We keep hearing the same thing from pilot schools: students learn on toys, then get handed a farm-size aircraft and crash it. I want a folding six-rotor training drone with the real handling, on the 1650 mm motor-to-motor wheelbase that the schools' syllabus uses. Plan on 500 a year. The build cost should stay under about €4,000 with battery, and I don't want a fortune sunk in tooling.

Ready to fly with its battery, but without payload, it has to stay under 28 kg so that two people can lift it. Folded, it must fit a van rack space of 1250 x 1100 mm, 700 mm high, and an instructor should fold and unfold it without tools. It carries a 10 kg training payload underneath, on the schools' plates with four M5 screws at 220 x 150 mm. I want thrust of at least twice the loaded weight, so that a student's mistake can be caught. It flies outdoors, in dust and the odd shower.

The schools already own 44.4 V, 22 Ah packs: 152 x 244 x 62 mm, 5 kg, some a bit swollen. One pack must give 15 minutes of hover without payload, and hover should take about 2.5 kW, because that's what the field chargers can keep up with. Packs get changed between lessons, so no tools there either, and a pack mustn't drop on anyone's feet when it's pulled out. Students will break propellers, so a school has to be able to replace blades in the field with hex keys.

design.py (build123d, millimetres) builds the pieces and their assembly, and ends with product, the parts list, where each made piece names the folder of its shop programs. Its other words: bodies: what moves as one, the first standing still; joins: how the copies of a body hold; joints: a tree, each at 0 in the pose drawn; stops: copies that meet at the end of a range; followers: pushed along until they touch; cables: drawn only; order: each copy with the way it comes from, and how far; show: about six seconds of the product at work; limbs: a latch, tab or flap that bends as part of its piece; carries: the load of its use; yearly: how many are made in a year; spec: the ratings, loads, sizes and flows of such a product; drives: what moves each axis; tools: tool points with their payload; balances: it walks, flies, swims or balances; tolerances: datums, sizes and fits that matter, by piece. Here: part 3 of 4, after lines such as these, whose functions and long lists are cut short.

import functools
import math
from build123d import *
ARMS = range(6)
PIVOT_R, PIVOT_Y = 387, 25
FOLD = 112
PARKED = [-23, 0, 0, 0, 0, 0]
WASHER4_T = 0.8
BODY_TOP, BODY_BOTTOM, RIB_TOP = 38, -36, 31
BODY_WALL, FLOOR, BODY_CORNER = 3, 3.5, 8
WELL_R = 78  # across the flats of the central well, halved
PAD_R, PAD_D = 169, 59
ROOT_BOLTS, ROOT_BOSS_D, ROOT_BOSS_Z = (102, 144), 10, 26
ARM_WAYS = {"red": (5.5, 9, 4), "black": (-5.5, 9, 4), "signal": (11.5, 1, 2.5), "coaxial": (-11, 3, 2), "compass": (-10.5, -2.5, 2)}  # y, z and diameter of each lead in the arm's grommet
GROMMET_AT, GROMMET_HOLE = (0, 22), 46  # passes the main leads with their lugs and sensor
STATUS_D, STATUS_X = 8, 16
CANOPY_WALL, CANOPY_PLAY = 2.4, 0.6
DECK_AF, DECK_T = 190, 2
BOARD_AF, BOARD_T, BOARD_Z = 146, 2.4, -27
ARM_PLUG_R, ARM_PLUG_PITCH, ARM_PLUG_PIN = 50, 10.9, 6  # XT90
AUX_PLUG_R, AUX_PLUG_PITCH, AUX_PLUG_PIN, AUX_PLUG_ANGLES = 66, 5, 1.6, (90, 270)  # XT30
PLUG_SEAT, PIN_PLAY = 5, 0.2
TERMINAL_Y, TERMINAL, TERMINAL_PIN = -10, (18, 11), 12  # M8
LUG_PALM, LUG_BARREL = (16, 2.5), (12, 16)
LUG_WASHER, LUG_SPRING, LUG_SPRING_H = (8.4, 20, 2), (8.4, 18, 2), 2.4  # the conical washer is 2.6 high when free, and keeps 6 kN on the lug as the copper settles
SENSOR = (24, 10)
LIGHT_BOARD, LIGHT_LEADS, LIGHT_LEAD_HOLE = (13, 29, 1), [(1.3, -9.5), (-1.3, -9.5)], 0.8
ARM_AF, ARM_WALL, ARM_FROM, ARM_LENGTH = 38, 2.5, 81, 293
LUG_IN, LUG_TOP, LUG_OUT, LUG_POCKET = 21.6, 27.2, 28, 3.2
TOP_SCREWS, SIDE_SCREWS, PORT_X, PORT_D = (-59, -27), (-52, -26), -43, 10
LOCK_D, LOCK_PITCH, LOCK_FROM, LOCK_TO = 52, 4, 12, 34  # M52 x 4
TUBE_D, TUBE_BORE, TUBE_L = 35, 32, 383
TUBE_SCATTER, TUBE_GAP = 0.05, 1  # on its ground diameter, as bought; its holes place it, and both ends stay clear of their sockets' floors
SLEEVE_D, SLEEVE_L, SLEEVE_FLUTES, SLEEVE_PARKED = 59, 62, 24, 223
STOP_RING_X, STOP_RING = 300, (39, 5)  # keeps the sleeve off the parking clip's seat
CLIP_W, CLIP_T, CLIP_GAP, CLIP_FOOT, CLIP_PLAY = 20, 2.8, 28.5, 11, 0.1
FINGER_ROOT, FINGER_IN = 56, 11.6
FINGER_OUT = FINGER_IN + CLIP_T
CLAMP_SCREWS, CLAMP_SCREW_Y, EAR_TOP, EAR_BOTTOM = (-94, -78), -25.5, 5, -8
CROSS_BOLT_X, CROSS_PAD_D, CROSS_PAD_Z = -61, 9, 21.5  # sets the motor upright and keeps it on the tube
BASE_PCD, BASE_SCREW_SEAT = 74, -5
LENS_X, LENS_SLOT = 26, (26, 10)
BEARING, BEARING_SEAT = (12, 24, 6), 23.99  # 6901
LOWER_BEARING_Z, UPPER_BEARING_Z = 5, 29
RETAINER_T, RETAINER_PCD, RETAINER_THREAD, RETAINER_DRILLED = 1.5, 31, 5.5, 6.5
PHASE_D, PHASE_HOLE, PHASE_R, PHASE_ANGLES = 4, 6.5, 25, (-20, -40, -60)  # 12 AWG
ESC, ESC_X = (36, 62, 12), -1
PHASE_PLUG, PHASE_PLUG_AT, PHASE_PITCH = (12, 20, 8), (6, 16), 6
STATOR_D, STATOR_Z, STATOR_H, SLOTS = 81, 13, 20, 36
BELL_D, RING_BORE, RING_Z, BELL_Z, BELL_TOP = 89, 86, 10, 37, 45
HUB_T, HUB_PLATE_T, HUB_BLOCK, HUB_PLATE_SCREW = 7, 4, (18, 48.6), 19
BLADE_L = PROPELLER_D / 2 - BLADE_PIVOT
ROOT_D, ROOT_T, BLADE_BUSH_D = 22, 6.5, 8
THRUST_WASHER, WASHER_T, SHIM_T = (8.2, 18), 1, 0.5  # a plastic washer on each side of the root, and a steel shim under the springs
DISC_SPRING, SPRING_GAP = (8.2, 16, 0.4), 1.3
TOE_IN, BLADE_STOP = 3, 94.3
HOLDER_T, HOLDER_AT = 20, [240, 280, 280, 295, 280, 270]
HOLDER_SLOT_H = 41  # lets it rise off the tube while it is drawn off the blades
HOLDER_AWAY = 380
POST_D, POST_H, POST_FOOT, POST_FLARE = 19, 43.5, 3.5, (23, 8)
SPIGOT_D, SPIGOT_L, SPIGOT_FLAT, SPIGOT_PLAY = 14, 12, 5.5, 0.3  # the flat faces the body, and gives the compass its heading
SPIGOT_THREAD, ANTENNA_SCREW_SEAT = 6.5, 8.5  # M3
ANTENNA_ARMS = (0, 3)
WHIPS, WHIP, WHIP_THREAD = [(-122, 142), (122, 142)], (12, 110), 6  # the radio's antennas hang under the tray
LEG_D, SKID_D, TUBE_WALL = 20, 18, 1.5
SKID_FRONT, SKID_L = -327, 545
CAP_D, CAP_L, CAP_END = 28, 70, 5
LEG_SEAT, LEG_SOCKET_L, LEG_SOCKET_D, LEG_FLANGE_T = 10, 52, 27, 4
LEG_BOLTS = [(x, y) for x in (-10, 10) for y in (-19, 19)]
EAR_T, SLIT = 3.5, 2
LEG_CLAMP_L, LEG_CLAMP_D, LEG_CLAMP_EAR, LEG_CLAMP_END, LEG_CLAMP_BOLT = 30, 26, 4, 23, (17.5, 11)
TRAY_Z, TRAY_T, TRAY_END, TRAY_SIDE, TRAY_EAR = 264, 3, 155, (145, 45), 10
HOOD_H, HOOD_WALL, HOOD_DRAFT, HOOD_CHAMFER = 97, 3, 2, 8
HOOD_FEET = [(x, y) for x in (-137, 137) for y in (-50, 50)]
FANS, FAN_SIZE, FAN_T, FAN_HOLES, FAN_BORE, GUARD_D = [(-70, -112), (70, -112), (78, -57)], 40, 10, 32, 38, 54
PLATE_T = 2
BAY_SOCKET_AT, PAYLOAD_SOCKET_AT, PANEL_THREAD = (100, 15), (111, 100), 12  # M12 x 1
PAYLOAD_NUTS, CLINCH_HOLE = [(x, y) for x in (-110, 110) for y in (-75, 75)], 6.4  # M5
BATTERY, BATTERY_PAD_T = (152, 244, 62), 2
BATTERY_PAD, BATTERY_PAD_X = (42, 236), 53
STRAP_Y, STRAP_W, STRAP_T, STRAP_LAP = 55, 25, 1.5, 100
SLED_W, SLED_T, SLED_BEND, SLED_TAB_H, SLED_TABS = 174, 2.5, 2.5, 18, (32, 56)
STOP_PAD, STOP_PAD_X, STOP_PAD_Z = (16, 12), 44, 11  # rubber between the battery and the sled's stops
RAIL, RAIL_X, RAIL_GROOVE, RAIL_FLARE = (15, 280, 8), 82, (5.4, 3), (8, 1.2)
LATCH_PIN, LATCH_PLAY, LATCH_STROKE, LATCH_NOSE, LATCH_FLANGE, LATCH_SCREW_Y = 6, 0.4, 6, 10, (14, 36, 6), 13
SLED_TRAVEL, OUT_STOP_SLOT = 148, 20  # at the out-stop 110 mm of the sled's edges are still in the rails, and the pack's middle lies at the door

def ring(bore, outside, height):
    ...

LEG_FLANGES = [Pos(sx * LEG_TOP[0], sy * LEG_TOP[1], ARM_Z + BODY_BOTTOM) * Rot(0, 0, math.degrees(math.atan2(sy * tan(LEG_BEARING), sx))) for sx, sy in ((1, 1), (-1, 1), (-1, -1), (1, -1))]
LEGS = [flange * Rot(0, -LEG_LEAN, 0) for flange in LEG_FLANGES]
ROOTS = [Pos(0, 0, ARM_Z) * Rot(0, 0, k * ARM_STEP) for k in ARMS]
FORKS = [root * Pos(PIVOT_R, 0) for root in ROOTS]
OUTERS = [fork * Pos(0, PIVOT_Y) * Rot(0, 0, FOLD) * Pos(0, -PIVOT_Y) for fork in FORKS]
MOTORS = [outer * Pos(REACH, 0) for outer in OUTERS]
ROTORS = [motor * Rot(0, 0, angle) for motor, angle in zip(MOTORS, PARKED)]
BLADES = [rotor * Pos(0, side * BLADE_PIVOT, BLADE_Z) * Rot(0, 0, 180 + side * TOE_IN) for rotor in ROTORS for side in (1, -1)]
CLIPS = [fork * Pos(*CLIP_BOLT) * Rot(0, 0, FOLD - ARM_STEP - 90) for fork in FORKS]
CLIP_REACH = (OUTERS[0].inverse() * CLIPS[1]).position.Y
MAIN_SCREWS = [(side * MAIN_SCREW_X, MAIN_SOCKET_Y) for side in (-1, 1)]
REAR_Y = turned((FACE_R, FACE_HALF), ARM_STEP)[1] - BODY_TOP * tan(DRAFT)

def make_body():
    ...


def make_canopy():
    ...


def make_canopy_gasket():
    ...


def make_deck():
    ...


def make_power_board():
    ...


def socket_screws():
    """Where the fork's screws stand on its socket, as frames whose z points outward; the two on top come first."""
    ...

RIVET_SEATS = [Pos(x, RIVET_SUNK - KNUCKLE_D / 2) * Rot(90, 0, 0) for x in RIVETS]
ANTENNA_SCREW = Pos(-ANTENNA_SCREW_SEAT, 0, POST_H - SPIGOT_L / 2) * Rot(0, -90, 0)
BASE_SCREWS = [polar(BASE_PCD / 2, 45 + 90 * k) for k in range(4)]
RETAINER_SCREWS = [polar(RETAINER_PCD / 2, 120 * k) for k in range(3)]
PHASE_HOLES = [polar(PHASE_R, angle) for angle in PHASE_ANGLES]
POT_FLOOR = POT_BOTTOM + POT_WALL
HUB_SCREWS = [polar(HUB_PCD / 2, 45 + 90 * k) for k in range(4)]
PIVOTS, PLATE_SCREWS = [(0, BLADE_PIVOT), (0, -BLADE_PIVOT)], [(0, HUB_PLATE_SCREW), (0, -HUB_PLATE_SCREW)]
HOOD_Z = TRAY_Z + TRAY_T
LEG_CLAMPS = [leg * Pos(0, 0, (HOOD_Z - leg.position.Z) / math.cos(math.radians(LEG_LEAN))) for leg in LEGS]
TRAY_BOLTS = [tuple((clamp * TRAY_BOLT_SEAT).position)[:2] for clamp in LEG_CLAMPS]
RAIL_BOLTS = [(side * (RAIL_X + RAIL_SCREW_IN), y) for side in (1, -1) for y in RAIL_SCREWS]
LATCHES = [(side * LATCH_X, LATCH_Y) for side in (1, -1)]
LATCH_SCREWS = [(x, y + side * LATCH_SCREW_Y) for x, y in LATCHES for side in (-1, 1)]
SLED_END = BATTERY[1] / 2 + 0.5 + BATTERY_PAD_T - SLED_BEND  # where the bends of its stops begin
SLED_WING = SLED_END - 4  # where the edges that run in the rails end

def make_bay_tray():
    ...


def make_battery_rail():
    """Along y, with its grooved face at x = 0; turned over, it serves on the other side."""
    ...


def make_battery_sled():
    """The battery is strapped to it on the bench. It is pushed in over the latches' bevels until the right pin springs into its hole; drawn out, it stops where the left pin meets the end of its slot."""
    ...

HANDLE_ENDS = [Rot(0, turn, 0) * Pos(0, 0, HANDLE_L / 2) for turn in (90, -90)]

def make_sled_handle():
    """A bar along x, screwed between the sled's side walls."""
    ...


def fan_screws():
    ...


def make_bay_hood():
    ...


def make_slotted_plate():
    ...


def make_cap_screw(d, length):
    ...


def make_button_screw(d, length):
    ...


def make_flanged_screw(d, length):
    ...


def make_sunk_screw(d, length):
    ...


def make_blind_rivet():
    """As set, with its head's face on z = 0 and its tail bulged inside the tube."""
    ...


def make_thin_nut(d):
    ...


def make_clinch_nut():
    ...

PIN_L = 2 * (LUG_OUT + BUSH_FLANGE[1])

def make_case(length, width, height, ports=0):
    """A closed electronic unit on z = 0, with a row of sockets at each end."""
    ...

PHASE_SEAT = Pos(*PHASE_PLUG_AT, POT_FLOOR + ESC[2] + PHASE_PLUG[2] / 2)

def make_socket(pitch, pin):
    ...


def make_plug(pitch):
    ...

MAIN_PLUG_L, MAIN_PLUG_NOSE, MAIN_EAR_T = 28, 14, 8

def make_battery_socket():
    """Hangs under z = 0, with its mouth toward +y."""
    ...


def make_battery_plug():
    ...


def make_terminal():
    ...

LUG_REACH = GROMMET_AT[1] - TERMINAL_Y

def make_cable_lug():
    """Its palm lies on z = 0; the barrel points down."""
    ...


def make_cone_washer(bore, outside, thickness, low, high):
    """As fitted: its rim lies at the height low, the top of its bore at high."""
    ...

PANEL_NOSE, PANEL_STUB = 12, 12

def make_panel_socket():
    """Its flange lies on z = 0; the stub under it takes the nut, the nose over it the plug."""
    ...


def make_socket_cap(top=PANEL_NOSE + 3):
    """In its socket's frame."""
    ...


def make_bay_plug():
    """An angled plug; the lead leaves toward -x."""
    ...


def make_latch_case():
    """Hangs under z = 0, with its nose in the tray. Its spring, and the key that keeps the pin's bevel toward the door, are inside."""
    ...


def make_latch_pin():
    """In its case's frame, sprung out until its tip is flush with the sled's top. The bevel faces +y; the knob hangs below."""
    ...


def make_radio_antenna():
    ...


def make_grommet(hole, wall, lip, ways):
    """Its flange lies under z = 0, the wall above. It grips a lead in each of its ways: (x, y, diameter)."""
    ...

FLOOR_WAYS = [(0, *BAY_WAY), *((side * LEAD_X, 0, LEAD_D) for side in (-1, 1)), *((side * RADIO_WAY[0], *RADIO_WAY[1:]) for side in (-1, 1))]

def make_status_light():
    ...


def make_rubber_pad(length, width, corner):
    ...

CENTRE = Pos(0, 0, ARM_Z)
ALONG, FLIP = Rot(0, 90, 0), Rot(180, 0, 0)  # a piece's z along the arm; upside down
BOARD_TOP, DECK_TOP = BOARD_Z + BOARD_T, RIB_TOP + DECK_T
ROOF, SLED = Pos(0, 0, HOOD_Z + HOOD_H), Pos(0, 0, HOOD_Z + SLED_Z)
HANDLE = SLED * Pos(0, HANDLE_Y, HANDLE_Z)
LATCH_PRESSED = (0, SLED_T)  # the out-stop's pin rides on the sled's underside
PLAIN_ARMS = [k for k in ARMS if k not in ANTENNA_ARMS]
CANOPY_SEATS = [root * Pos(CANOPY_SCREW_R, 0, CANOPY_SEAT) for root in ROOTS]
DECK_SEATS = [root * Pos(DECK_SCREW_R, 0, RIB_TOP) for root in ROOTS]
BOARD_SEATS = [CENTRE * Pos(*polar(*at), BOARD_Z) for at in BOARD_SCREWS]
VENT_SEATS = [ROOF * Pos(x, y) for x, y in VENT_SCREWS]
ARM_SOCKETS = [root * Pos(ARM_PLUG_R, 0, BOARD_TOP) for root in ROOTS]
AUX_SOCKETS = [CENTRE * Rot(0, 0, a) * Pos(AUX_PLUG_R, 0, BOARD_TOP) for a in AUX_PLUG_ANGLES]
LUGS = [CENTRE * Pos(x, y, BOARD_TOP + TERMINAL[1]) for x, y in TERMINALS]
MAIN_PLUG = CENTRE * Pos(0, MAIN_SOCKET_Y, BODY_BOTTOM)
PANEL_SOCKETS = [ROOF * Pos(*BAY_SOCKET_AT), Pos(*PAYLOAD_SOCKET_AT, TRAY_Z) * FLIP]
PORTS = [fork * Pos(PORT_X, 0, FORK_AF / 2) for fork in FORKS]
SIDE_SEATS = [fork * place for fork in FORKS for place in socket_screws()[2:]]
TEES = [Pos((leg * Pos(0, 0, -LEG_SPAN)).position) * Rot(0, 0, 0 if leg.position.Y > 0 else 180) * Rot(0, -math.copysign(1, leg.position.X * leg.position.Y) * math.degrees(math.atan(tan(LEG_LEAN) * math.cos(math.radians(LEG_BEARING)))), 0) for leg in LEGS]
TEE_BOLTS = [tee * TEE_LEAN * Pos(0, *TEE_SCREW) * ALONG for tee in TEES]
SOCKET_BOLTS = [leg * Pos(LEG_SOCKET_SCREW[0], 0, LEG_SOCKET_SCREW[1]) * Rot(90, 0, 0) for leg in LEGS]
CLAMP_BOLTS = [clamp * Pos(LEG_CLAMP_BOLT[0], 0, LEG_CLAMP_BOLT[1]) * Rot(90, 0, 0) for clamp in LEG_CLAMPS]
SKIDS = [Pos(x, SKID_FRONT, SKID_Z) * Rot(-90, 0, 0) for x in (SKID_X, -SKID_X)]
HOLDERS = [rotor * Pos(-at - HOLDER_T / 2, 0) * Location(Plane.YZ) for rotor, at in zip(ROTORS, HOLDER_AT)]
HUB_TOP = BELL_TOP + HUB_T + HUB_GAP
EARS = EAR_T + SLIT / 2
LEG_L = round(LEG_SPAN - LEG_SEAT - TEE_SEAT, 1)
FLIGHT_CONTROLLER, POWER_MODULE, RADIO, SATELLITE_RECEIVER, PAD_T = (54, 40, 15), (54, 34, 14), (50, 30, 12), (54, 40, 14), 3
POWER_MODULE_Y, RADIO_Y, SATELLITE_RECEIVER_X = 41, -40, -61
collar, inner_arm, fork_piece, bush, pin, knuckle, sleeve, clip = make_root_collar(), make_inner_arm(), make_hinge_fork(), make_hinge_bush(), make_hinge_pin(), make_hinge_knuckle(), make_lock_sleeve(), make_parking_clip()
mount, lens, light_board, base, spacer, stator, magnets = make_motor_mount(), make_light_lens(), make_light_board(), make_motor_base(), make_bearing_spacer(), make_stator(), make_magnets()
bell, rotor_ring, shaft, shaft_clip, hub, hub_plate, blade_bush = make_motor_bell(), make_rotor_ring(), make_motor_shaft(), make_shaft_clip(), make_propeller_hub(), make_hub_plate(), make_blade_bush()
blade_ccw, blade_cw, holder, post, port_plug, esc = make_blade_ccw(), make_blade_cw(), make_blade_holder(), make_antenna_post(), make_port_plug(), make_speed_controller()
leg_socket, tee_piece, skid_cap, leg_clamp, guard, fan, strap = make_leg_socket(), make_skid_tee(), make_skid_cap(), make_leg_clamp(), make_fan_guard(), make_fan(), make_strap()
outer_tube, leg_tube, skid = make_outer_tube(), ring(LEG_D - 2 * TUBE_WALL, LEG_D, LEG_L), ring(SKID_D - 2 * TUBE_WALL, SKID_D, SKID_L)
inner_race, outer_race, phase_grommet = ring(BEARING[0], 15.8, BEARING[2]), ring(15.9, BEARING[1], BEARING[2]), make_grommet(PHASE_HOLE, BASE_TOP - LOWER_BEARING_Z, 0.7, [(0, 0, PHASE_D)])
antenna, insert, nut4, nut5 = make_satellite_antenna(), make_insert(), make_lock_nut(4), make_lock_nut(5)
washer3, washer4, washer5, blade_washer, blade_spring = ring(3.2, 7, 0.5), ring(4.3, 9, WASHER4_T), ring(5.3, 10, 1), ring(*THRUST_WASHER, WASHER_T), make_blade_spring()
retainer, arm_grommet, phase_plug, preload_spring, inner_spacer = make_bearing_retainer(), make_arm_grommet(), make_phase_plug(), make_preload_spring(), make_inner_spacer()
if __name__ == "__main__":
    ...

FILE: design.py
    rivet, stop_ring, rail, clinch_nut, panel_socket = make_blind_rivet(), ring(TUBE_D + 0.1, *STOP_RING), make_battery_rail(), make_clinch_nut(), make_panel_socket()
    terminal, lug, whip, whip_nut, panel_nut = make_terminal(), make_cable_lug(), make_radio_antenna(), make_thin_nut(WHIP_THREAD), make_thin_nut(PANEL_THREAD)
    cap4x12, cap4x16, cap4x20, cap4x50, cap4x60, cap4x65, cap5x20, cap8x16 = (make_cap_screw(*size) for size in ((4, 12), (4, 16), (4, 20), (4, 50), (4, 60), (4, 65), (5, 20), (8, 16)))
    button3x6, button3x8, button3x12, button4x8, button4x12, button5x12 = (make_button_screw(*size) for size in ((3, 6), (3, 8), (3, 12), (4, 8), (4, 12), (5, 12)))
    flanged5x12, sunk4x20, stop_pad = make_flanged_screw(5, 12), make_sunk_screw(4, 20), make_rubber_pad(*STOP_PAD, 1)
    latch_case, latch_pin, sunk4x8, battery_pad = make_latch_case(), make_latch_pin(), make_sunk_screw(4, 8), make_rubber_pad(*BATTERY_PAD, 5)
    blade_shim, lug_washer, lug_spring = ring(*THRUST_WASHER, SHIM_T), ring(*LUG_WASHER), make_cone_washer(*LUG_SPRING, 0, LUG_SPRING_H)
    xt90_socket, xt90_plug, xt30_socket, xt30_plug = make_socket(ARM_PLUG_PITCH, ARM_PLUG_PIN), make_plug(ARM_PLUG_PITCH), make_socket(AUX_PLUG_PITCH, AUX_PLUG_PIN), make_plug(AUX_PLUG_PITCH)
    assembly = Compound(children=[
        CENTRE * make_body(),  # Body-1
        CENTRE * make_canopy(),  # Canopy-1
        CENTRE * Pos(0, 0, BODY_TOP) * make_canopy_gasket(),  # Canopy gasket-1
        *[seat * insert for seat in CANOPY_SEATS + DECK_SEATS + BOARD_SEATS + VENT_SEATS],  # Insert
        *[seat * Pos(0, 0, CANOPY_WALL) * washer3 for seat in CANOPY_SEATS],  # Sealing washer
        *[seat * Pos(0, 0, CANOPY_WALL + 0.5) * button3x8 for seat in CANOPY_SEATS],  # Canopy screw
        CENTRE * Pos(0, 0, RIB_TOP) * make_deck(),  # Deck-1
        *[seat * Pos(0, 0, plate) * button3x6 for seats, plate in ((DECK_SEATS, DECK_T), (BOARD_SEATS, BOARD_T), (VENT_SEATS, PLATE_T)) for seat in seats],  # Plate screw
        CENTRE * Pos(0, 0, BOARD_Z) * make_power_board(),  # Power board-1
        *[place * xt90_socket for place in ARM_SOCKETS],  # Arm socket
        *[place * Pos(0, 0, PLUG_SEAT) * xt90_plug for place in ARM_SOCKETS],  # Arm plug
        *[place * xt30_socket for place in AUX_SOCKETS],  # Auxiliary socket
        *[place * Pos(0, 0, PLUG_SEAT) * xt30_plug for place in AUX_SOCKETS],  # Auxiliary plug
        *[place * Pos(0, 0, -TERMINAL[1]) * terminal for place in LUGS],  # Battery terminal
        *[place * lug for place in LUGS],  # Cable lug
        *[place * Pos(0, 0, LUG_PALM[1]) * lug_washer for place in LUGS],  # Terminal washer
        *[place * Pos(0, 0, LUG_PALM[1] + LUG_WASHER[2]) * lug_spring for place in LUGS],  # Terminal spring washer
        *[place * Pos(0, 0, LUG_PALM[1] + LUG_WASHER[2] + LUG_SPRING_H) * cap8x16 for place in LUGS],  # Terminal screw
        LUGS[0] * Pos(0, LUG_REACH, -SENSOR[1]) * ring(LUG_BARREL[0] + 0.1, *SENSOR),  # Current sensor-1
        MAIN_PLUG * make_battery_socket(),  # Battery socket-1
        *[CENTRE * Pos(x, y, BODY_BOTTOM + FLOOR) * washer4 for x, y in MAIN_SCREWS],  # Socket washer
        *[CENTRE * Pos(x, y, BODY_BOTTOM + FLOOR + WASHER4_T) * cap4x12 for x, y in MAIN_SCREWS],  # Socket screw
        MAIN_PLUG * make_battery_plug(),  # Battery plug-1
        CENTRE * Pos(0, 0, DECK_TOP) * make_case(50, 36, PAD_T),  # Damping pad-1
        CENTRE * Pos(0, 0, DECK_TOP + PAD_T) * make_case(*FLIGHT_CONTROLLER, 4),  # Flight controller-1
        CENTRE * Pos(0, POWER_MODULE_Y, DECK_TOP) * make_case(*POWER_MODULE, 2),  # Power module-1
        CENTRE * Pos(0, RADIO_Y, DECK_TOP) * make_case(*RADIO, 2),  # Radio receiver-1
        CENTRE * Pos(SATELLITE_RECEIVER_X, 0, DECK_TOP) * Rot(0, 0, 90) * make_case(*SATELLITE_RECEIVER, 3),  # Satellite receiver-1
        CENTRE * Pos(*GROMMET_AT, BODY_BOTTOM) * make_grommet(GROMMET_HOLE, FLOOR, 1.3, FLOOR_WAYS),  # Grommet-1
        CENTRE * Pos(STATUS_X, REAR_Y + 0.06) * Rot(-90, 0, 0) * make_status_light(),  # Status light-1
        *[root * arm_grommet for root in ROOTS],  # Arm grommet
        *[root * Pos(PAD_R, 0) * ALONG * collar for root in ROOTS],  # Root collar
        *[root * Pos(ARM_FROM, 0) * inner_arm for root in ROOTS],  # Inner arm
        *[root * Pos(x, 0) * turn * Pos(0, 0, ROOT_BOSS_Z) * washer4 for turn in (Pos(), FLIP) for root in ROOTS for x in ROOT_BOLTS],  # Root washer
        *[root * Pos(x, 0, ROOT_BOSS_Z + WASHER4_T) * cap4x60 for root in ROOTS for x in ROOT_BOLTS],  # Root bolt
        *[root * Pos(x, 0, -ROOT_BOSS_Z - WASHER4_T) * FLIP * nut4 for root in ROOTS for x in ROOT_BOLTS],  # Root nut
        *[fork * fork_piece for fork in FORKS],  # Hinge fork
        *[seat * button4x8 for seat in SIDE_SEATS + [FORKS[k] * place for k in PLAIN_ARMS for place in socket_screws()[:2]]],  # Fork screw
        *[PORTS[k] * port_plug for k in PLAIN_ARMS],  # Port plug
        *[PORTS[k] * post for k in ANTENNA_ARMS],  # Antenna post
        *[FORKS[k] * place * Pos(0, 0, POST_FOOT) * button4x12 for k in ANTENNA_ARMS for place in socket_screws()[:2]],  # Post screw
        *[PORTS[k] * Pos(0, 0, POST_H) * antenna for k in ANTENNA_ARMS],  # Satellite antenna
        *[PORTS[k] * ANTENNA_SCREW * button3x8 for k in ANTENNA_ARMS],  # Antenna screw
        *[fork * Pos(0, PIVOT_Y) * turn * Pos(0, 0, LUG_OUT) * bush for fork in FORKS for turn in (Pos(), FLIP)],  # Hinge bush
        *[fork * Pos(0, PIVOT_Y, PIN_L / 2) * pin for fork in FORKS],  # Hinge pin
        *[fork * Pos(0, PIVOT_Y, -PIN_L / 2 - 1) * washer5 for fork in FORKS],  # Hinge washer
        *[fork * Pos(0, PIVOT_Y, -PIN_L / 2 - 1) * FLIP * nut5 for fork in FORKS],  # Hinge nut
        *[place * clip for place in CLIPS],  # Parking clip
        *[place * Pos(0, 0, LUG_OUT) * cap4x65 for place in CLIPS],  # Clip bolt
        *[place * Pos(0, 0, -LUG_OUT) * FLIP * nut4 for place in CLIPS],  # Clip nut
        *[outer * knuckle for outer in OUTERS],  # Hinge knuckle
        *[outer * outer_tube for outer in OUTERS],  # Outer tube
        *[outer * seat * rivet for outer in OUTERS for seat in RIVET_SEATS],  # Knuckle rivet
        *[outer * Pos(STOP_RING_X, 0) * ALONG * stop_ring for outer in OUTERS],  # Stop ring
        *[outer * Pos(SLEEVE_PARKED, 0) * ALONG * sleeve for outer in OUTERS],  # Lock sleeve
        *[motor * mount for motor in MOTORS],  # Motor mount
        *[motor * Pos(x, CLAMP_SCREW_Y, EAR_TOP) * cap4x12 for motor in MOTORS for x in CLAMP_SCREWS],  # Clamp screw
        *[motor * Pos(CROSS_BOLT_X, 0, CROSS_PAD_Z) * cap4x50 for motor in MOTORS],  # Cross bolt
        *[motor * Pos(CROSS_BOLT_X, 0, -CROSS_PAD_Z) * FLIP * nut4 for motor in MOTORS],  # Cross nut
        *[motor * esc for motor in MOTORS],  # Speed controller
        *[motor * PHASE_SEAT * phase_plug for motor in MOTORS],  # Phase plug
        *[motor * Pos(LENS_X, 0, POT_FLOOR) * lens for motor in MOTORS],  # Light lens
        *[motor * Pos(LENS_X, 0, POT_FLOOR + 1.5 + LIGHT_BOARD[2]) * FLIP * light_board for motor in MOTORS],  # Light board
        *[motor * base for motor in MOTORS],  # Motor base

        *[motor * Pos(x, y, LOWER_BEARING_Z) * phase_grommet for motor in MOTORS for x, y in PHASE_HOLES],  # Motor grommet
        *[motor * Pos(x, y, BASE_SCREW_SEAT) * FLIP * cap4x12 for motor in MOTORS for x, y in BASE_SCREWS],  # Motor screw
        *[motor * Pos(0, 0, STATOR_Z) * stator for motor in MOTORS],  # Stator
        *[motor * Pos(0, 0, z) * outer_race for motor in MOTORS for z in (UPPER_BEARING_Z, LOWER_BEARING_Z)],  # Bearing outer ring
        *[motor * Pos(0, 0, z) * inner_race for motor in MOTORS for z in (UPPER_BEARING_Z, LOWER_BEARING_Z)],  # Bearing inner ring
        *[motor * Pos(0, 0, LOWER_BEARING_Z + BEARING[2]) * spacer for motor in MOTORS],  # Bearing spacer
        *[rotor * Pos(0, 0, LOWER_BEARING_Z + BEARING[2]) * inner_spacer for rotor in ROTORS],  # Inner spacer
        *[motor * Pos(0, 0, LOWER_BEARING_Z - RETAINER_T) * retainer for motor in MOTORS],  # Bearing retainer
        *[motor * Pos(x, y, LOWER_BEARING_Z - RETAINER_T) * FLIP * button3x6 for motor in MOTORS for x, y in RETAINER_SCREWS],  # Retainer screw
        *[rotor * shaft for rotor in ROTORS],  # Motor shaft
        *[rotor * Pos(0, 0, UPPER_BEARING_Z + BEARING[2]) * preload_spring for rotor in ROTORS],  # Preload spring
        *[rotor * Pos(0, 0, LOWER_BEARING_Z - 1.125) * Rot(0, 0, 180) * shaft_clip for rotor in ROTORS],  # Shaft clip
        *[rotor * bell for rotor in ROTORS],  # Motor bell
        *[rotor * Pos(0, 0, RING_Z) * rotor_ring for rotor in ROTORS],  # Rotor ring
        *[rotor * Pos(0, 0, STATOR_Z) * magnets for rotor in ROTORS],  # Rotor magnets
        *[rotor * Pos(0, 0, BELL_TOP) * hub for rotor in ROTORS],  # Propeller hub
        *[rotor * Pos(x, y, BELL_TOP + HUB_T) * button3x12 for rotor in ROTORS for x, y in HUB_SCREWS],  # Hub screw
        *[rotor * Pos(0, 0, HUB_TOP) * hub_plate for rotor in ROTORS],  # Hub plate
        *[rotor * Pos(x, y, HUB_TOP + HUB_PLATE_T) * flanged5x12 for rotor in ROTORS for x, y in PIVOTS],  # Blade screw
        *[rotor * Pos(x, y, HUB_TOP + HUB_PLATE_T) * button5x12 for rotor in ROTORS for x, y in PLATE_SCREWS],  # Hub plate screw
        *[rotor * Pos(x, y, BELL_TOP) * blade_bush for rotor in ROTORS for x, y in PIVOTS],  # Blade bush
        *[place * Pos(0, 0, z) * blade_washer for place in BLADES for z in (-ROOT_T / 2 - WASHER_T, ROOT_T / 2)],  # Blade washer
        *[place * Pos(0, 0, ROOT_T / 2 + WASHER_T) * blade_shim for place in BLADES],  # Blade shim
        *[place * Pos(0, 0, ROOT_T / 2 + WASHER_T + SHIM_T) * turn * blade_spring for place in BLADES for turn in (Pos(), Pos(0, 0, SPRING_GAP) * FLIP)],  # Blade spring
        *[place * blade_ccw for k in ARMS[0::2] for place in BLADES[2 * k:2 * k + 2]],  # Propeller blade CCW
        *[place * blade_cw for k in ARMS[1::2] for place in BLADES[2 * k:2 * k + 2]],  # Propeller blade CW
        *[place * holder for place in HOLDERS],  # Blade holder
        *[leg * leg_socket for leg in LEGS],  # Leg socket
        *[flange * Pos(x, y, -LEG_FLANGE_T) * FLIP * cap4x16 for flange in LEG_FLANGES for x, y in LEG_BOLTS],  # Leg bolt
        *[flange * Pos(x, y, FLOOR) * washer4 for flange in LEG_FLANGES for x, y in LEG_BOLTS],  # Leg washer
        *[flange * Pos(x, y, FLOOR + WASHER4_T) * nut4 for flange in LEG_FLANGES for x, y in LEG_BOLTS],  # Leg nut
        *[leg * Pos(0, 0, -LEG_SEAT - LEG_L) * leg_tube for leg in LEGS],  # Leg
        *[tee * tee_piece for tee in TEES],  # Skid tee
        *[place * turn * Pos(0, 0, EARS) * washer4 for place in SOCKET_BOLTS + TEE_BOLTS for turn in (Pos(), FLIP)],  # Pinch washer
        *[place * Pos(0, 0, EARS + WASHER4_T) * cap4x20 for place in SOCKET_BOLTS + TEE_BOLTS],  # Pinch bolt
        *[place * Pos(0, 0, -EARS - WASHER4_T) * FLIP * nut4 for place in SOCKET_BOLTS + TEE_BOLTS],  # Pinch nut
        *[place * skid for place in SKIDS],  # Skid
        *[place * Pos(0, 0, CAP_L - CAP_END) * FLIP * skid_cap for place in SKIDS],  # Front skid cap
        *[place * Pos(0, 0, SKID_L - CAP_L + CAP_END) * skid_cap for place in SKIDS],  # Rear skid cap
        *[place * leg_clamp for place in LEG_CLAMPS],  # Leg clamp
        *[place * Pos(0, 0, LEG_CLAMP_EAR + SLIT / 2) * cap5x20 for place in CLAMP_BOLTS],  # Leg clamp bolt
        *[place * Pos(0, 0, -LEG_CLAMP_EAR - SLIT / 2) * FLIP * nut5 for place in CLAMP_BOLTS],  # Leg clamp nut
        *[Pos(x, y, TRAY_Z) * FLIP * button5x12 for x, y in TRAY_BOLTS],  # Tray bolt
        Pos(0, 0, TRAY_Z) * make_bay_tray(),  # Bay tray-1
        *[Pos(x, y, HOOD_Z) * clinch_nut for x, y in PAYLOAD_NUTS],  # Payload nut
        *[Pos(0, 0, HOOD_Z + RAIL[2] / 2) * Rot(0, turn, 0) * Pos(RAIL_X, 0) * rail for turn in (0, 180)],  # Battery rail
        *[Pos(x, y, TRAY_Z) * FLIP * sunk4x20 for x, y in RAIL_BOLTS],  # Rail screw
        *[Pos(x, y, HOOD_Z + RAIL[2]) * washer4 for x, y in RAIL_BOLTS],  # Rail washer
        *[Pos(x, y, HOOD_Z + RAIL[2] + WASHER4_T) * nut4 for x, y in RAIL_BOLTS],  # Rail nut
        *[Pos(x, y, TRAY_Z) * latch_case for x, y in LATCHES],  # Latch case
        *[Pos(x, y, TRAY_Z - pressed) * latch_pin for (x, y), pressed in zip(LATCHES, LATCH_PRESSED)],  # Latch pin
        *[Pos(x, y, HOOD_Z) * sunk4x8 for x, y in LATCH_SCREWS],  # Latch screw
        *[Pos(x, y, TRAY_Z) * FLIP * whip for x, y in WHIPS],  # Radio antenna
        *[Pos(x, y, HOOD_Z) * whip_nut for x, y in WHIPS],  # Antenna nut
        Pos(0, 0, HOOD_Z) * make_bay_hood(),  # Bay hood-1
        *[Pos(x, y, HOOD_Z + HOOD_WALL) * cap4x12 for x, y in HOOD_FEET],  # Hood screw
        *[Pos(x, y, TRAY_Z) * FLIP * nut4 for x, y in HOOD_FEET],  # Hood nut
        ROOF * make_slotted_plate(),  # Slotted plate-1
        *[ROOF * Pos(x, y) * guard for x, y in FANS],  # Fan guard
        *[ROOF * Pos(x, y, -HOOD_WALL) * fan for x, y in FANS],  # Fan
        *[ROOF * Pos(x, y, PLATE_T) * button3x12 for x, y in fan_screws()],  # Fan screw
        *[place * panel_socket for place in PANEL_SOCKETS],  # Panel socket
        *[place * Pos(0, 0, -wall) * FLIP * panel_nut for place, wall in zip(PANEL_SOCKETS, (HOOD_WALL, TRAY_T))],  # Panel nut
        PANEL_SOCKETS[0] * make_bay_plug(),  # Bay plug-1
        PANEL_SOCKETS[1] * make_socket_cap(),  # Socket cap-1
        SLED * make_battery_sled(),  # Battery sled-1
        HANDLE * make_sled_handle(),  # Sled handle-1
        *[HANDLE * end * Pos(0, 0, SLED_T) * button5x12 for end in HANDLE_ENDS],  # Handle screw
        *[SLED * Pos(x, 0, SLED_T) * battery_pad for x in (-BATTERY_PAD_X, BATTERY_PAD_X)],  # Battery pad
        *[SLED * Rot(0, 0, turn) * Pos(x, SLED_END + SLED_BEND, STOP_PAD_Z) * Rot(90, 0, 0) * stop_pad for turn in (0, 180) for x in (-STOP_PAD_X, STOP_PAD_X)],  # Stop pad
        SLED * Pos(0, 0, SLED_T + BATTERY_PAD_T) * make_case(*BATTERY),  # Battery-1
        *[SLED * Pos(0, y) * strap for y in (-STRAP_Y, STRAP_Y)],  # Battery strap
    ])


# The product

X, Y, UP, DOWN = (1, 0, 0), (0, 1, 0), (0, 0, 1), (0, 0, -1)
WORLD = Pos()
BLACK_NYLON, BLACK_METAL, CARBON, STEEL = "#1d1e20 plastic", "#202225 paint", "#26272a plastic", "stainless steel 304"


def at(place, point=(0, 0, 0)):
    return [round(v, 3) for v in (place * Pos(*point)).position]


def way(place, direction):
    return [round(v, 5) for v in (place * Pos(*direction)).position - place.position]


def of(name, k, each=1):
    """The copies of a piece that belong to arm or leg k."""
    return [f"{name}-{k * each + i + 1}" for i in range(each)]


def one(name, k):
    return of(name, k)[0]


def every(name, count, first=0):
    return [one(name, k) for k in range(first, first + count)]


def blade(k, j):
    return one("Propeller blade " + ("CW" if k % 2 else "CCW"), k // 2 * 2 + j)


def made(name, material, finish, **more):
    return {name: {"folder": name.lower().replace(" ", "_"), "material": material, "finish": finish, **more}}


def bought(name, what, finish=None, grams=None, **more):
    return {name: {"bought": what, **({"finish": finish} if finish else {}), **({"grams": grams} if grams else {}), **more}}


def thread(male, d, pitch, start, end):
    return {"male": male, "d": d, "pitch": pitch, "from": list(start), "to": list(end)}


def put(copies, direction=None, travel=30, place=WORLD, **more):
    copies = [copies] if isinstance(copies, str) else copies
    return {"put": copies, **({"from": way(place, direction), "travel": travel} if direction else {}), **more}


def moves(place, *legs):
    return [way(place, leg) for leg in legs]


def cable(d, colour, *points):
    return {"d": d, "finish": colour + " rubber", "through": [[body, at(place, point), way(place, Vector(direction).normalized())] for body, place, point, direction in points]}


MOTOR_NAME = "frameless outrunner motor 8120, 81 x 20 mm stator, 100 rpm/V, 44.4 V, 80 A peak"
LATCH_NAME = "stainless flanged spring latch with a keyed, bevelled 6 mm pin and pull knob, 6 mm stroke, 5 to 12 N"
PIECES = {
    **made("Body", "PA6-GF30", "#2a2c2f plastic"),
    **made("Canopy", "ASA", "#f1f1e8 plastic"),
    **made("Canopy gasket", "foam", "black rubber"),
    **made("Deck", "aluminium 5052-H32", BLACK_METAL),
    **made("Power board", "FR4", "black plastic"),
    **made("Root collar", "PA6-GF30", "#2a2c2f plastic"),
    **made("Inner arm", "aluminium 6061-T6", "#2b2e32 paint"),
    **made("Hinge fork", "PA6-GF30", BLACK_NYLON),
    **made("Hinge bush", "brass C360", "brass"),
    **made("Hinge knuckle", "PA6-GF30", BLACK_NYLON),
    **made("Lock sleeve", "PA6-GF30", BLACK_NYLON),
    **made("Parking clip", "PA6-GF30", BLACK_NYLON),
    **made("Antenna post", "PA6-GF30", BLACK_NYLON),
    **made("Motor mount", "aluminium A380", BLACK_METAL),
    **made("Light lens", "PC", "clear"),
    **made("Light board", "FR4", "white plastic"),
    **made("Motor base", "aluminium 6061-T6", BLACK_METAL),
    **made("Bearing spacer", "aluminium 6061-T6", "aluminium"),
    **made("Inner spacer", "aluminium 6061-T6", "aluminium"),
    **made("Bearing retainer", "aluminium 5052-H32", "aluminium"),
    **made("Motor shaft", "stainless steel 420", "stainless steel 420"),
    **made("Motor bell", "aluminium 6061-T6", "#2f3134 paint"),
    **made("Rotor ring", "mild steel S235", BLACK_METAL),
    **made("Propeller hub", "aluminium 6061-T6", BLACK_METAL),
    **made("Hub plate", "aluminium 6061-T6", BLACK_METAL),
    **made("Blade bush", "stainless steel 303", STEEL),
    **made("Propeller blade CCW", "PA6-GF30", "#3d4045 plastic"),
    **made("Propeller blade CW", "PA6-GF30", "#3d4045 plastic"),
    **made("Blade holder", "foam", "#2b2b2b rubber"),
    **made("Leg socket", "PA6-GF30", BLACK_NYLON),
    **made("Skid tee", "PA6-GF30", BLACK_NYLON),
    **made("Front skid cap", "rubber EPDM", "#a3282b rubber", folder="skid_cap"),
    **made("Rear skid cap", "rubber EPDM", "black rubber", folder="skid_cap"),
    **made("Leg clamp", "aluminium 6061-T6", BLACK_METAL),
    **made("Bay tray", "aluminium 6061-T6", BLACK_METAL),
    **made("Battery rail", "acetal (POM)", "black plastic"),
    **made("Battery sled", "aluminium 5052-H32", BLACK_METAL),
    **made("Sled handle", "aluminium 6061-T6", BLACK_METAL),
    **made("Bay hood", "ASA", "#3b4b5e plastic"),
    **made("Slotted plate", "aluminium 5052-H32", BLACK_METAL),
    **made("Fan guard", "aluminium 5052-H32", BLACK_METAL),
    **bought("Outer tube", f"roll-wrapped carbon fibre tube {TUBE_D} x {TUBE_BORE} x {TUBE_L}, outside ground to +-{TUBE_SCATTER}, drilled, with a clear glass ply outside", CARBON, 94, material="carbon fibre"),  # the glass keeps the carbon off the mount's bare bore
    **bought("Leg", f"roll-wrapped carbon fibre tube {LEG_D} x 17 x {LEG_L}", CARBON, 61, material="carbon fibre"),
    **bought("Skid", f"roll-wrapped carbon fibre tube {SKID_D} x 15 x {SKID_L}", CARBON, 66, material="carbon fibre"),
    **bought("Stator", MOTOR_NAME, "copper", 400),
    **bought("Rotor magnets", MOTOR_NAME, "nickel", 70),
    **bought("Speed controller", "potted sensorless speed controller (ESC) 80 A, 6 to 14 cells, with 5 V light output", "black plastic", 90),
    **bought("Bearing outer ring", "BEARING 6901"),  # sealed on both sides; balls and seals are not drawn
    **bought("Bearing inner ring", "BEARING 6901"),
    **bought("Flight controller", "flight controller with gyros, accelerometers and barometer, 5 V 3 W", "#6d7278 paint", 60),
    **bought("Damping pad", "self-adhesive damping foam pad 50 x 36 x 3", "black rubber", 1, material="foam"),
    **bought("Power module", "DC-DC converter board in a case, 60 V in, 5 V 3 A and 12 V 3 A out, with voltage report", "#4a4e54 paint", 45),
    **bought("Radio receiver", "radio control and telemetry receiver 2.4 GHz with two antenna sockets, 5 V 1 W", "black plastic", 25),
    **bought("Radio antenna", "whip antenna 2.4 GHz 12 x 110, M6 x 0.75 stud", BLACK_NYLON, 12, threads=[thread(True, WHIP_THREAD, 0.75, (0, 0, 0), (0, 0, -9))]),
    **bought("Satellite receiver", "dual-antenna satellite receiver (RTK), 5 V 2 W", "#4a4e54 paint", 55),
    **bought("Satellite antenna", "helix satellite antenna 36 x 46 with compass and two leads, 14 mm mast spigot with a flat, tapped M3", BLACK_NYLON, 32,
             threads=[thread(False, 3, 0.5, (-SPIGOT_FLAT, 0, -SPIGOT_L / 2), (SPIGOT_THREAD - SPIGOT_FLAT, 0, -SPIGOT_L / 2))]),
    **bought("Status light", "panel status light 8 mm, 5 V 0.3 W", "clear", 3),
    **bought("Battery", "lithium polymer battery 44.4 V 22 Ah 25 C, with 300 A fuse, protection board and thermistor", "#9aa0a6 plastic", 5000),
    **bought("Battery strap", "hook-and-loop strap 25 wide", "black fabric", 14, material="fabric"),
    **bought("Battery socket", "QS12 anti-spark panel socket 250 A, 400 A peak", "#c0281e plastic", 55, threads=[thread(False, 4, 0.7, (x, 0, 0), (x, 0, -MAIN_EAR_T)) for x, _ in MAIN_SCREWS]),
    **bought("Battery plug", "QS12 anti-spark plug 250 A, 400 A peak", "black plastic", 50),
    **bought("Battery terminal", "solder-in brass power terminal M8, 400 A peak", "brass", 20, material="brass C360", threads=[thread(False, 8, 1.25, (0, 0, TERMINAL[1]), (0, 0, -BOARD_T - 1))]),
    **bought("Cable lug", "angled tinned copper cable lug 25 mm2, M8", "nickel", 18, material="copper"),
    **bought("Terminal washer", "stainless plain washer 8.4 x 20 x 2", STEEL, 4, material=STEEL),
    **bought("Terminal spring washer", "conical spring washer DIN 6796 M8, 8.4 x 18 x 2, free height 2.6", STEEL, 3, material="stainless spring steel 301"),
    **bought("Current sensor", "ring Hall current sensor 400 A, 5 V 0.1 W", "#24408e plastic", 14),
    **bought("Arm socket", "XT90 board socket 90 A", "#e8c21a plastic", 8),
    **bought("Arm plug", "XT90 plug 90 A", "#e8c21a plastic", 8),
    **bought("Phase plug", "keyed three-pole plug with 4 mm bullets, 80 A", "#e8c21a plastic", 6),
    **bought("Panel socket", "M12 panel socket, four poles, 63 V 12 A", "nickel", 14, threads=[thread(True, PANEL_THREAD, 1, (0, 0, 0), (0, 0, -PANEL_STUB)), thread(True, PANEL_THREAD, 1, (0, 0, 3), (0, 0, PANEL_NOSE))]),
    **bought("Bay plug", "M12 angled plug, four poles, 63 V 12 A", "black plastic", 18, threads=[thread(False, PANEL_THREAD, 1, (0, 0, 4), (0, 0, PANEL_NOSE))]),
    **bought("Socket cap", "M12 protective screw cap", "black plastic", 1, threads=[thread(False, PANEL_THREAD, 1, (0, 0, 4), (0, 0, PANEL_NOSE))]),
    **bought("Auxiliary socket", "XT30 board socket 30 A", "#e8c21a plastic", 1),
    **bought("Auxiliary plug", "XT30 plug 30 A", "#e8c21a plastic", 1),
    **bought("Fan", "fan 40 x 10, 12 V 1 W", "#aab3bd plastic", 15, threads=[thread(False, 3, 0.5, (x, y, 0), (x, y, -FAN_T)) for x in (-FAN_HOLES / 2, FAN_HOLES / 2) for y in (-FAN_HOLES / 2, FAN_HOLES / 2)]),
    **bought("Grommet", "slit rubber multiple cable grommet for a 46 mm hole", "black rubber", 11, material="rubber EPDM"),
    **bought("Arm grommet", "slit rubber membrane grommet for a 32 mm hole", "black rubber", 4, material="rubber EPDM"),  # the antenna's two ways are pierced on two arms only
    **bought("Motor grommet", "rubber grommet 4 mm for a 6.5 mm hole", "black rubber", 0.2, material="rubber EPDM"),
    **bought("Battery pad", "self-adhesive anti-slip rubber pad 42 x 236 x 2", "black rubber", 22, material="rubber EPDM"),
    **bought("Stop pad", "self-adhesive rubber pad 16 x 12 x 2", "black rubber", 0.4, material="rubber EPDM"),
    **bought("Stop ring", "rubber ring 35 x 39 x 5", "black rubber", 1.3, material="rubber EPDM"),
    **bought("Latch case", LATCH_NAME, STEEL, 32, material=STEEL, threads=[thread(False, 4, 0.7, (0, y, 0), (0, y, -LATCH_FLANGE[2])) for y in (-LATCH_SCREW_Y, LATCH_SCREW_Y)]),
    **bought("Latch pin", LATCH_NAME, STEEL, 12, material=STEEL),
    **bought("Knuckle rivet", "stainless countersunk blind rivet 4 x 10", STEEL, 0.8, material=STEEL, set=True),
    **bought("Blade screw", "black stainless flanged button screw ISO 7380-2 M5 x 12", "blackened steel", 3, material=STEEL, threads=[thread(True, 5, 0.8, (0, 0, 0), (0, 0, -12))]),
    **bought("Preload spring", "multi-turn wave spring 12.3 x 15.8, free length 4.5, 40 N at 3", STEEL, 0.5, material="stainless spring steel 301"),
    **bought("Payload nut", "CLINCH M5", STEEL),
    **bought("Port plug", "rubber blanking plug for a 10 mm hole", "black rubber", 1, material="rubber EPDM"),
    **bought("Hinge pin", "stainless shoulder screw ISO 7379 6 x 60, M5", STEEL, 17, material=STEEL, threads=[thread(True, 5, 0.8, (0, 0, -PIN_L), (0, 0, -PIN_L - 9.5))]),
    **bought("Hinge washer", "ISO7089 M5", STEEL),
    **bought("Blade washer", "self-lubricating plastic thrust washer 8.2 x 18 x 1, thickness +-0.03", "#3a3a3c plastic", 0.3, material="PA6"),
    **bought("Blade shim", "stainless shim washer 8.2 x 18 x 0.5, thickness +-0.03", STEEL, 0.8, material="stainless spring steel 301"),
    **bought("Blade spring", "disc spring DIN 2093 C 16, 8.2 x 16 x 0.4, free height 0.9", STEEL, 0.5, material="stainless spring steel 301", flexible=True),
    **bought("Sealing washer", "NYLON M3"),
    **bought("Shaft clip", "DIN6799 9"),
    **bought("Insert", "INSERT M3x5"),
    # All screws in tapped metal on the arms, antennas, motors, propellers, leg clamps, latches and sled go in with thread lock.
    # So do the terminal screws, at 10 N m: the current passes the lug's palm, not the thread, and the floor's grommet holds each lead just under its lug
    # The motor mount is die cast and squeezes a thin tube: its clamp screws are tightened to 0.5 N m only, and its cross bolt to as much over its nut's drag
    **{name: {"bought": size, "finish": STEEL} for size, names in {
        "ISO10511 M4": ("Root nut", "Clip nut", "Cross nut", "Leg nut", "Pinch nut", "Rail nut", "Hood nut"), "ISO7040 M5": ("Hinge nut", "Leg clamp nut"),
        "ISO4035 M6x0.75": ("Antenna nut",), "ISO4035 M12x1": ("Panel nut",), "ISO7089 M4": ("Root washer", "Leg washer", "Pinch washer", "Rail washer", "Socket washer"),
        "ISO7380 M3x6": ("Retainer screw", "Plate screw"), "ISO7380 M3x8": ("Canopy screw", "Antenna screw"), "ISO7380 M3x12": ("Hub screw", "Fan screw"), "ISO7380 M4x8": ("Fork screw",), "ISO7380 M4x12": ("Post screw",),
        "ISO7380 M5x12": ("Hub plate screw", "Tray bolt", "Handle screw"), "ISO10642 M4x8": ("Latch screw",), "ISO10642 M4x20": ("Rail screw",), "ISO4762 M4x12": ("Clamp screw", "Motor screw", "Hood screw", "Socket screw"), "ISO4762 M4x16": ("Leg bolt",),
        "ISO4762 M4x20": ("Pinch bolt",), "ISO4762 M4x50": ("Cross bolt",), "ISO4762 M4x60": ("Root bolt",), "ISO4762 M4x65": ("Clip bolt",), "ISO4762 M5x20": ("Leg clamp bolt",),
        "ISO4762 M8x16": ("Terminal screw",)}.items() for name in names},
}

BODIES, JOINS, JOINTS, STOPS, LIMBS, FOLLOWERS, DRIVES = {"frame": ["Body-1"]}, [], [], [], [], [], []
OPEN = {f"fold {k + 1}": -FOLD for k in ARMS}
BLADE_OPEN = {f"blade {k + 1}{tag}": -side * (90 + TOE_IN) for k in ARMS for tag, side in zip("ab", (1, -1))}
STRAY_PROPELLER = {"holder 1": HOLDER_AWAY, "rotor 1": -PARKED[0]}
SLEEVE_LOCKED, SLEEVE_BACK = LOCK_FROM - SLEEVE_PARKED, STOP_RING_X - SLEEVE_PARKED - SLEEVE_L
for k in ARMS:
    n, following = k + 1, (k + 1) % len(ARMS)
    BODIES[f"arm {n}"] = ([one(name, k) for name in ("Outer tube", "Hinge knuckle", "Stop ring", "Motor mount", "Cross bolt", "Cross nut", "Speed controller", "Phase plug", "Light lens", "Light board", "Motor base", "Stator", "Bearing spacer", "Bearing retainer")]
                          + of("Knuckle rivet", k, 2) + of("Motor grommet", k, 3) + of("Retainer screw", k, 3) + of("Clamp screw", k, 2) + of("Motor screw", k, 4) + of("Bearing outer ring", k, 2))
    BODIES[f"sleeve {n}"] = of("Lock sleeve", k)
    BODIES[f"rotor {n}"] = ([one(name, k) for name in ("Motor bell", "Motor shaft", "Preload spring", "Inner spacer", "Shaft clip", "Rotor ring", "Rotor magnets", "Propeller hub", "Hub plate")]
                            + of("Hub plate screw", k, 2) + of("Bearing inner ring", k, 2) + of("Hub screw", k, 4) + of("Blade screw", k, 2) + of("Blade bush", k, 2) + of("Blade washer", k, 4) + of("Blade shim", k, 2) + of("Blade spring", k, 4))
    BODIES[f"holder {n}"] = of("Blade holder", k)
    JOINS += [[one(a, k), one(b, k), how] for a, b, how in (
        ("Hinge knuckle", "Outer tube", "glue"), ("Motor mount", "Outer tube", "clamp"), ("Speed controller", "Motor mount", "glue"), ("Light lens", "Motor mount", "glue"), ("Light board", "Light lens", "glue"),
        ("Stop ring", "Outer tube", "glue"), ("Phase plug", "Speed controller", "press"), ("Stator", "Motor base", "glue"), ("Motor shaft", "Motor bell", "press"), ("Rotor ring", "Motor bell", "glue"), ("Rotor magnets", "Rotor ring", "glue"), ("Shaft clip", "Motor shaft", "snap"), ("Arm plug", "Arm socket", "press"))]
    JOINS += [[one("Root collar", k), "Body-1", "glue"], [one("Arm grommet", k), "Body-1", "press"], [one("Arm socket", k), "Power board-1", "solder"]]
    JOINS += [[copy, one(seat, k), "press"] for name, count, seat in (("Hinge bush", 2, "Hinge fork"), ("Bearing outer ring", 2, "Motor base"), ("Motor grommet", 3, "Motor base"), ("Blade bush", 2, "Propeller hub")) for copy in of(name, k, count)]
    JOINS += [[copy, one("Outer tube", k), "stake"] for copy in of("Knuckle rivet", k, 2)]
    JOINTS += [
        {"name": f"fold {n}", "type": "hinge", "on": "frame", "moves": f"arm {n}", "at": at(FORKS[k], (0, PIVOT_Y, 0)), "axis": UP, "range": [-FOLD, 0],
         "after": {f"fold {(k - 1) % len(ARMS) + 1}": -30}, "holds_by": [one("Parking clip", following), one("Outer tube", k)]},
        {"name": f"lock {n}", "type": "turn-slide", "on": f"arm {n}", "moves": f"sleeve {n}", "at": at(OUTERS[k], (SLEEVE_PARKED, 0, 0)), "axis": way(OUTERS[k], X), "range": [SLEEVE_LOCKED, SLEEVE_BACK], "after": OPEN},
        {"name": f"rotor {n}", "type": "hinge", "on": f"arm {n}", "moves": f"rotor {n}", "at": at(MOTORS[k], (0, 0, UPPER_BEARING_Z)), "axis": UP, "after": {**OPEN, **BLADE_OPEN}},
        # The holder is lifted off the tube and drawn off the blades by hand
        {"name": f"holder {n}", "type": "slide", "on": "frame", "moves": f"holder {n}", "at": at(HOLDERS[k]), "axis": way(ROTORS[k], Vector(HOLDER_AT[k] - BLADE_L - HOLDER_T / 2, 0, HOLDER_SLOT_H).normalized()), "range": [0, HOLDER_AWAY], "loose": True,
         **({"after": STRAY_PROPELLER} if k == 1 else {})}]
    STOPS += [{"joint": f"fold {n}", "at": 0, "between": [one("Outer tube", k), one("Parking clip", following)]},
              {"joint": f"fold {n}", "at": -FOLD, "between": [one("Hinge knuckle", k), one("Hinge fork", k)]},
              {"joint": f"lock {n}.slide", "at": SLEEVE_LOCKED, "between": [one("Lock sleeve", k), one("Hinge fork", k)]},
              {"joint": f"lock {n}.slide", "at": SLEEVE_BACK, "between": [one("Lock sleeve", k), one("Stop ring", k)]}]
    for j, (tag, side) in enumerate(zip("ab", (1, -1))):
        name, ends = f"blade {n}{tag}", sorted(BLADE_OPEN[f"blade {n}{tag}"] + end for end in (-BLADE_STOP, BLADE_STOP))
        BODIES[name] = [blade(k, j)]
        JOINTS.append({"name": name, "type": "hinge", "on": f"rotor {n}", "moves": name, "at": at(BLADES[2 * k + j]), "axis": UP, "range": ends, "after": OPEN,
                       "holds_by": [one("Blade washer", 4 * k + 2 * j + 1), blade(k, j)]})
        STOPS += [{"joint": name, "at": end, "between": [blade(k, j), one("Propeller hub", k)]} for end in ends]
    for tag, side in (("upper", 1), ("lower", -1)):
        name, (low, high) = f"{tag} finger {following + 1}", sorted((side * (FINGER_IN - 1.5), side * 30))
        LIMBS.append({"name": name, "of": one("Parking clip", following), "box": [[FINGER_ROOT, -CLIP_W, low], [CLIP_REACH + 30, CLIP_W, high]],
                      "at": at(CLIPS[following], (FINGER_ROOT, 0, side * (FINGER_IN + FINGER_OUT) / 2)), "axis": way(CLIPS[following], (0, -side, 0)), "range": [0, 6.5]})  # the tube passes at 5.5 degrees, with a pull of 22 to 34 N at the motor
        FOLLOWERS.append({"joint": name, "between": [one("Parking clip", following), one("Outer tube", k)], "toward": -1})
    DRIVES.append({"joint": f"rotor {n}", "by": [one("Stator", k), one("Rotor magnets", k)], "rated": 3, "peak": 6, "speed": 24000, "brake": False})

# To change the battery: pull its plug, pull the right knob and draw the sled out to its stop; then take the handle, put a hand under the sled and pull the left knob
BODIES["battery"] = ["Battery sled-1", "Sled handle-1", "Battery-1", *every("Handle screw", 2), *every("Battery pad", 2), *every("Stop pad", 4), *every("Battery strap", 2)]
LATCH_JOINTS = ("battery latch", "out-stop")
for i, name in enumerate(LATCH_JOINTS):
    BODIES[name] = of("Latch pin", i)
    JOINTS.append({"name": name, "type": "slide", "on": "frame", "moves": name, "at": [*LATCHES[i], TRAY_Z], "axis": DOWN, "range": [-LATCH_PRESSED[i], LATCH_STROKE - LATCH_PRESSED[i]],
                   "holds_by": [one("Latch case", i), one("Latch pin", i)], **({"after": {"battery latch": LATCH_STROKE, "battery": SLED_TRAVEL}} if i else {})})
# The sled leaves its rails only if the out-stop's knob is pulled as well
JOINTS.append({"name": "battery", "type": "slide", "on": "frame", "moves": "battery", "at": at(SLED), "axis": Y, "range": [0, RAIL[1] / 2 + SLED_WING], "comes_out": True,
               "after": {name: LATCH_STROKE - pressed for name, pressed in zip(LATCH_JOINTS, LATCH_PRESSED)}, "holds_by": ["Latch pin-1", "Battery sled-1"]})
STOPS.append({"joint": "battery", "at": 0, "between": ["Battery sled-1", "Battery rail-1"]})

JOINS += [[copy, "Body-1", "press"] for copy in every("Insert", 16) + ["Grommet-1"]] + [[copy, "Bay hood-1", "press"] for copy in every("Insert", 4, 16)]
JOINS += [[one("Port plug", i), one("Hinge fork", k), "press"] for i, k in enumerate(PLAIN_ARMS)]
JOINS += [[one(name, i), other, how] for i in range(2) for name, other, how in (("Auxiliary socket", "Power board-1", "solder"), ("Auxiliary plug", one("Auxiliary socket", i), "press"), ("Battery strap", "Battery-1", "tie"))]
JOINS += [[copy, "Deck-1", "glue"] for copy in ("Power module-1", "Radio receiver-1", "Satellite receiver-1")]
JOINS += [["Damping pad-1", "Deck-1", "glue"], ["Flight controller-1", "Damping pad-1", "glue"], ["Battery plug-1", "Battery socket-1", "press"],
          ["Status light-1", "Body-1", "glue"], ["Current sensor-1", "Cable lug-1", "glue"]]
JOINS += [[copy, "Battery sled-1", "glue"] for copy in every("Battery pad", 2) + every("Stop pad", 4)]
JOINS += [[copy, "Power board-1", "solder"] for copy in every("Battery terminal", 2)] + [[copy, "Bay tray-1", "press"] for copy in every("Payload nut", 4)]
SKID_OF_LEG = (0, 1, 1, 0)
JOINS += [[one(name, i), one("Leg", i), "clamp"] for i in range(4) for name in ("Leg socket", "Leg clamp", "Skid tee")]
JOINS += [[one("Skid tee", i), one("Skid", SKID_OF_LEG[i]), "clamp"] for i in range(4)] + [[one(name, i), one("Skid", i), "press"] for name in ("Front skid cap", "Rear skid cap") for i in range(2)]

# Supply rails
#   44.4 V: battery with its 300 A fuse, QS12 anti-spark plug, two 4 AWG leads, Hall sensor, M8 terminals, power board.
#     Hover takes 57 A, or 94 A with the 10 kg payload (18 or 11 minutes to a fifth of the charge); twice the loaded weight in thrust takes 267 A,
#     and full throttle 366 A. Plug, leads, terminals and board bear that; the sensor gives the flight controller current and used charge.
#   44.4 V, 10 to 16 A each in hover and 61 A at full throttle: XT90 socket, two 12 AWG wires in the arm, 80 A speed controller, phase plug, three 12 AWG wires, stator.
#   44.4 V, 5 A fused, twice: XT30 sockets for the power module and, through the bay's plug, for the payload's socket under the tray.
#   5 V, 3 A from the power module: flight controller, and through it both receivers, the compasses, the current sensor and the status light.
#   12 V, 3 A from the power module: through the bay's plug, the three fans.
#   5 V, 0.1 A from each speed controller: its navigation light.
# Signals: flight controller to each speed controller by a three-core lead in the arm, and by a four-core lead to the compass in each satellite antenna,
#   350 mm from the main leads; two coaxial leads to those antennas, and two to the radio's whips.
#   Into the flight controller, each by a grey lead of its own: the radio receiver (sticks, arming and motor stop on SBUS, telemetry on a serial pair),
#   the satellite receiver (position and heading out, corrections in), the power module (battery voltage) and the current sensor.
# The motors have no brake or encoder. They are stopped by radio; the battery plug cuts everything.
# The well sheds rain but is not tight: it drains, and the barometer breathes, through a small hole in its floor.
# Signal and low-voltage leads end in small keyed plugs, which are not drawn
CABLES = []
POLES_OF_PAIR = ((1, "red"), (-1, "black"))
CONTROLLER_Z, PORT_Z, CONTROLLER_PORT_Z = DECK_TOP + PAD_T + FLIGHT_CONTROLLER[2], DECK_TOP + 7, DECK_TOP + PAD_T + FLIGHT_CONTROLLER[2] / 2
CONTROLLER_PORT_X = FLIGHT_CONTROLLER[0] / 2 - 2.5

for k in ARMS:
    root, arm, motor = ROOTS[k], f"arm {k + 1}", MOTORS[k]
    plug_top, esc_end = BOARD_TOP + PLUG_SEAT + 2 * ARM_PLUG_PITCH, ESC_X - ESC[0] / 2

    def through_hinge(y, z):
        return [("frame", FORKS[k], (-62, y, z), X), ("frame", FORKS[k], (-20, y - 3, z), X), (arm, OUTERS[k], (8, y, z), X), (arm, OUTERS[k], (62, y, z), X)]

    def along_arm(lead, y, z, bundled):
        return [("frame", root, (WELL_R, *ARM_WAYS[lead][:2]), X), ("frame", root, (ROOT_BOLTS[0], y, z), X), ("frame", root, (ROOT_BOLTS[1] + 10, y, z), X), *through_hinge(*bundled),
                (arm, motor, (-120, y, z), X), (arm, motor, (-52, y, -8), X), (arm, motor, (esc_end, y, -14), X)]

    for side, colour in POLES_OF_PAIR:
        y = side * ARM_PLUG_PITCH / 2
        CABLES.append(cable(ARM_WAYS[colour][2], colour, ("frame", root, (ARM_PLUG_R, y, plug_top), UP), ("frame", root, (ARM_PLUG_R + 13, y, plug_top + 12), X), *along_arm(colour, side * 6, side * 5, (-1, side * 2.1))))
    CABLES.append(cable(ARM_WAYS["signal"][2], "grey", ("frame", root, (13, 7, CONTROLLER_Z), UP), ("frame", root, (38, 22, CONTROLLER_Z + 8), (1, 0.6, 0)), ("frame", root, (59, 34, DECK_TOP), DOWN),
                        ("frame", root, (63, 19, 7), (0.5, -0.7, -0.5)), *along_arm("signal", 11, 0, (2.6, 0))))
    # A braided sleeve guards the three leads through the hinge. They are drawn at their longest; when the arm opens, 32 mm of them snake in the two tubes
    CABLES.append(cable(11, "black", *through_hinge(0, 0)))
    # The phase leads lie in a loop over the controller, long enough to be plugged with the motor lifted 50 mm
    for (x, y), lane, pole in zip(PHASE_HOLES, (-14, -18.5, -23), (-1, 0, 1)):
        plug_x, plug_y, z = PHASE_PLUG_AT[0] - PHASE_PLUG[0], PHASE_PLUG_AT[1] + pole * PHASE_PITCH, PHASE_SEAT.position.Z
        CABLES.append(cable(PHASE_D, "black", (arm, motor, (x, y, STATOR_Z), DOWN), (arm, motor, (x, y, LOWER_BEARING_Z), DOWN), (arm, motor, (x - 13, (y + lane) / 2 - 1, z - 1.5), (-1, -0.2, 0)), (arm, motor, (plug_x, lane, z - 1.5), (-1, 0, 0)),
                            (arm, motor, (plug_x - (plug_y - lane) / 2, (plug_y + lane) / 2, z - 1), Y), (arm, motor, (plug_x, plug_y, z), X)))
    for (x, y), (_, colour) in zip(LIGHT_LEADS, POLES_OF_PAIR):
        CABLES.append(cable(1, colour, (arm, motor, (ESC_X + ESC[0] / 2, x - y, -12), X), (arm, motor, (LENS_X + x, -y, POT_FLOOR + 1.5 + LIGHT_BOARD[2]), DOWN)))
for k, side in zip(ANTENNA_ARMS, (-1, 1)):
    root, fork = ROOTS[k], FORKS[k]

    def to_antenna(lead, lane):
        y, z = ARM_WAYS[lead][:2]
        return [("frame", root, (62, y - 8, z + 5), (0.6, 0.6, -0.4)), ("frame", root, (WELL_R - 2, y, z), X), ("frame", root, (ROOT_BOLTS[0], y, z), X), ("frame", root, (ROOT_BOLTS[1] + 10, y, z), X),
                ("frame", fork, (PORT_X - 14, lane, 11), X), ("frame", fork, (PORT_X, lane, 26), UP), ("frame", PORTS[k], (0, lane, POST_H - SPIGOT_L), UP)]

    start = [("frame", CENTRE, (SATELLITE_RECEIVER_X, side * (SATELLITE_RECEIVER[0] / 2 - 2.5), PORT_Z), (0, side, 0)), ("frame", CENTRE, (SATELLITE_RECEIVER_X + 3, side * 39, DECK_TOP - 2), DOWN)]
    across = [("frame", CENTRE, (0, -36, 19), X)] if side < 0 else []
    CABLES.append(cable(ARM_WAYS["coaxial"][2], "black", *start, *across, *to_antenna("coaxial", 1.2)))
    CABLES.append(cable(ARM_WAYS["compass"][2], "grey", ("frame", root, (20, -10, CONTROLLER_Z), UP), ("frame", root, (37, -27, CONTROLLER_Z + 5), (1, -1, 0)), ("frame", root, (51, -43, DECK_TOP), DOWN), *to_antenna("compass", -1.2)))
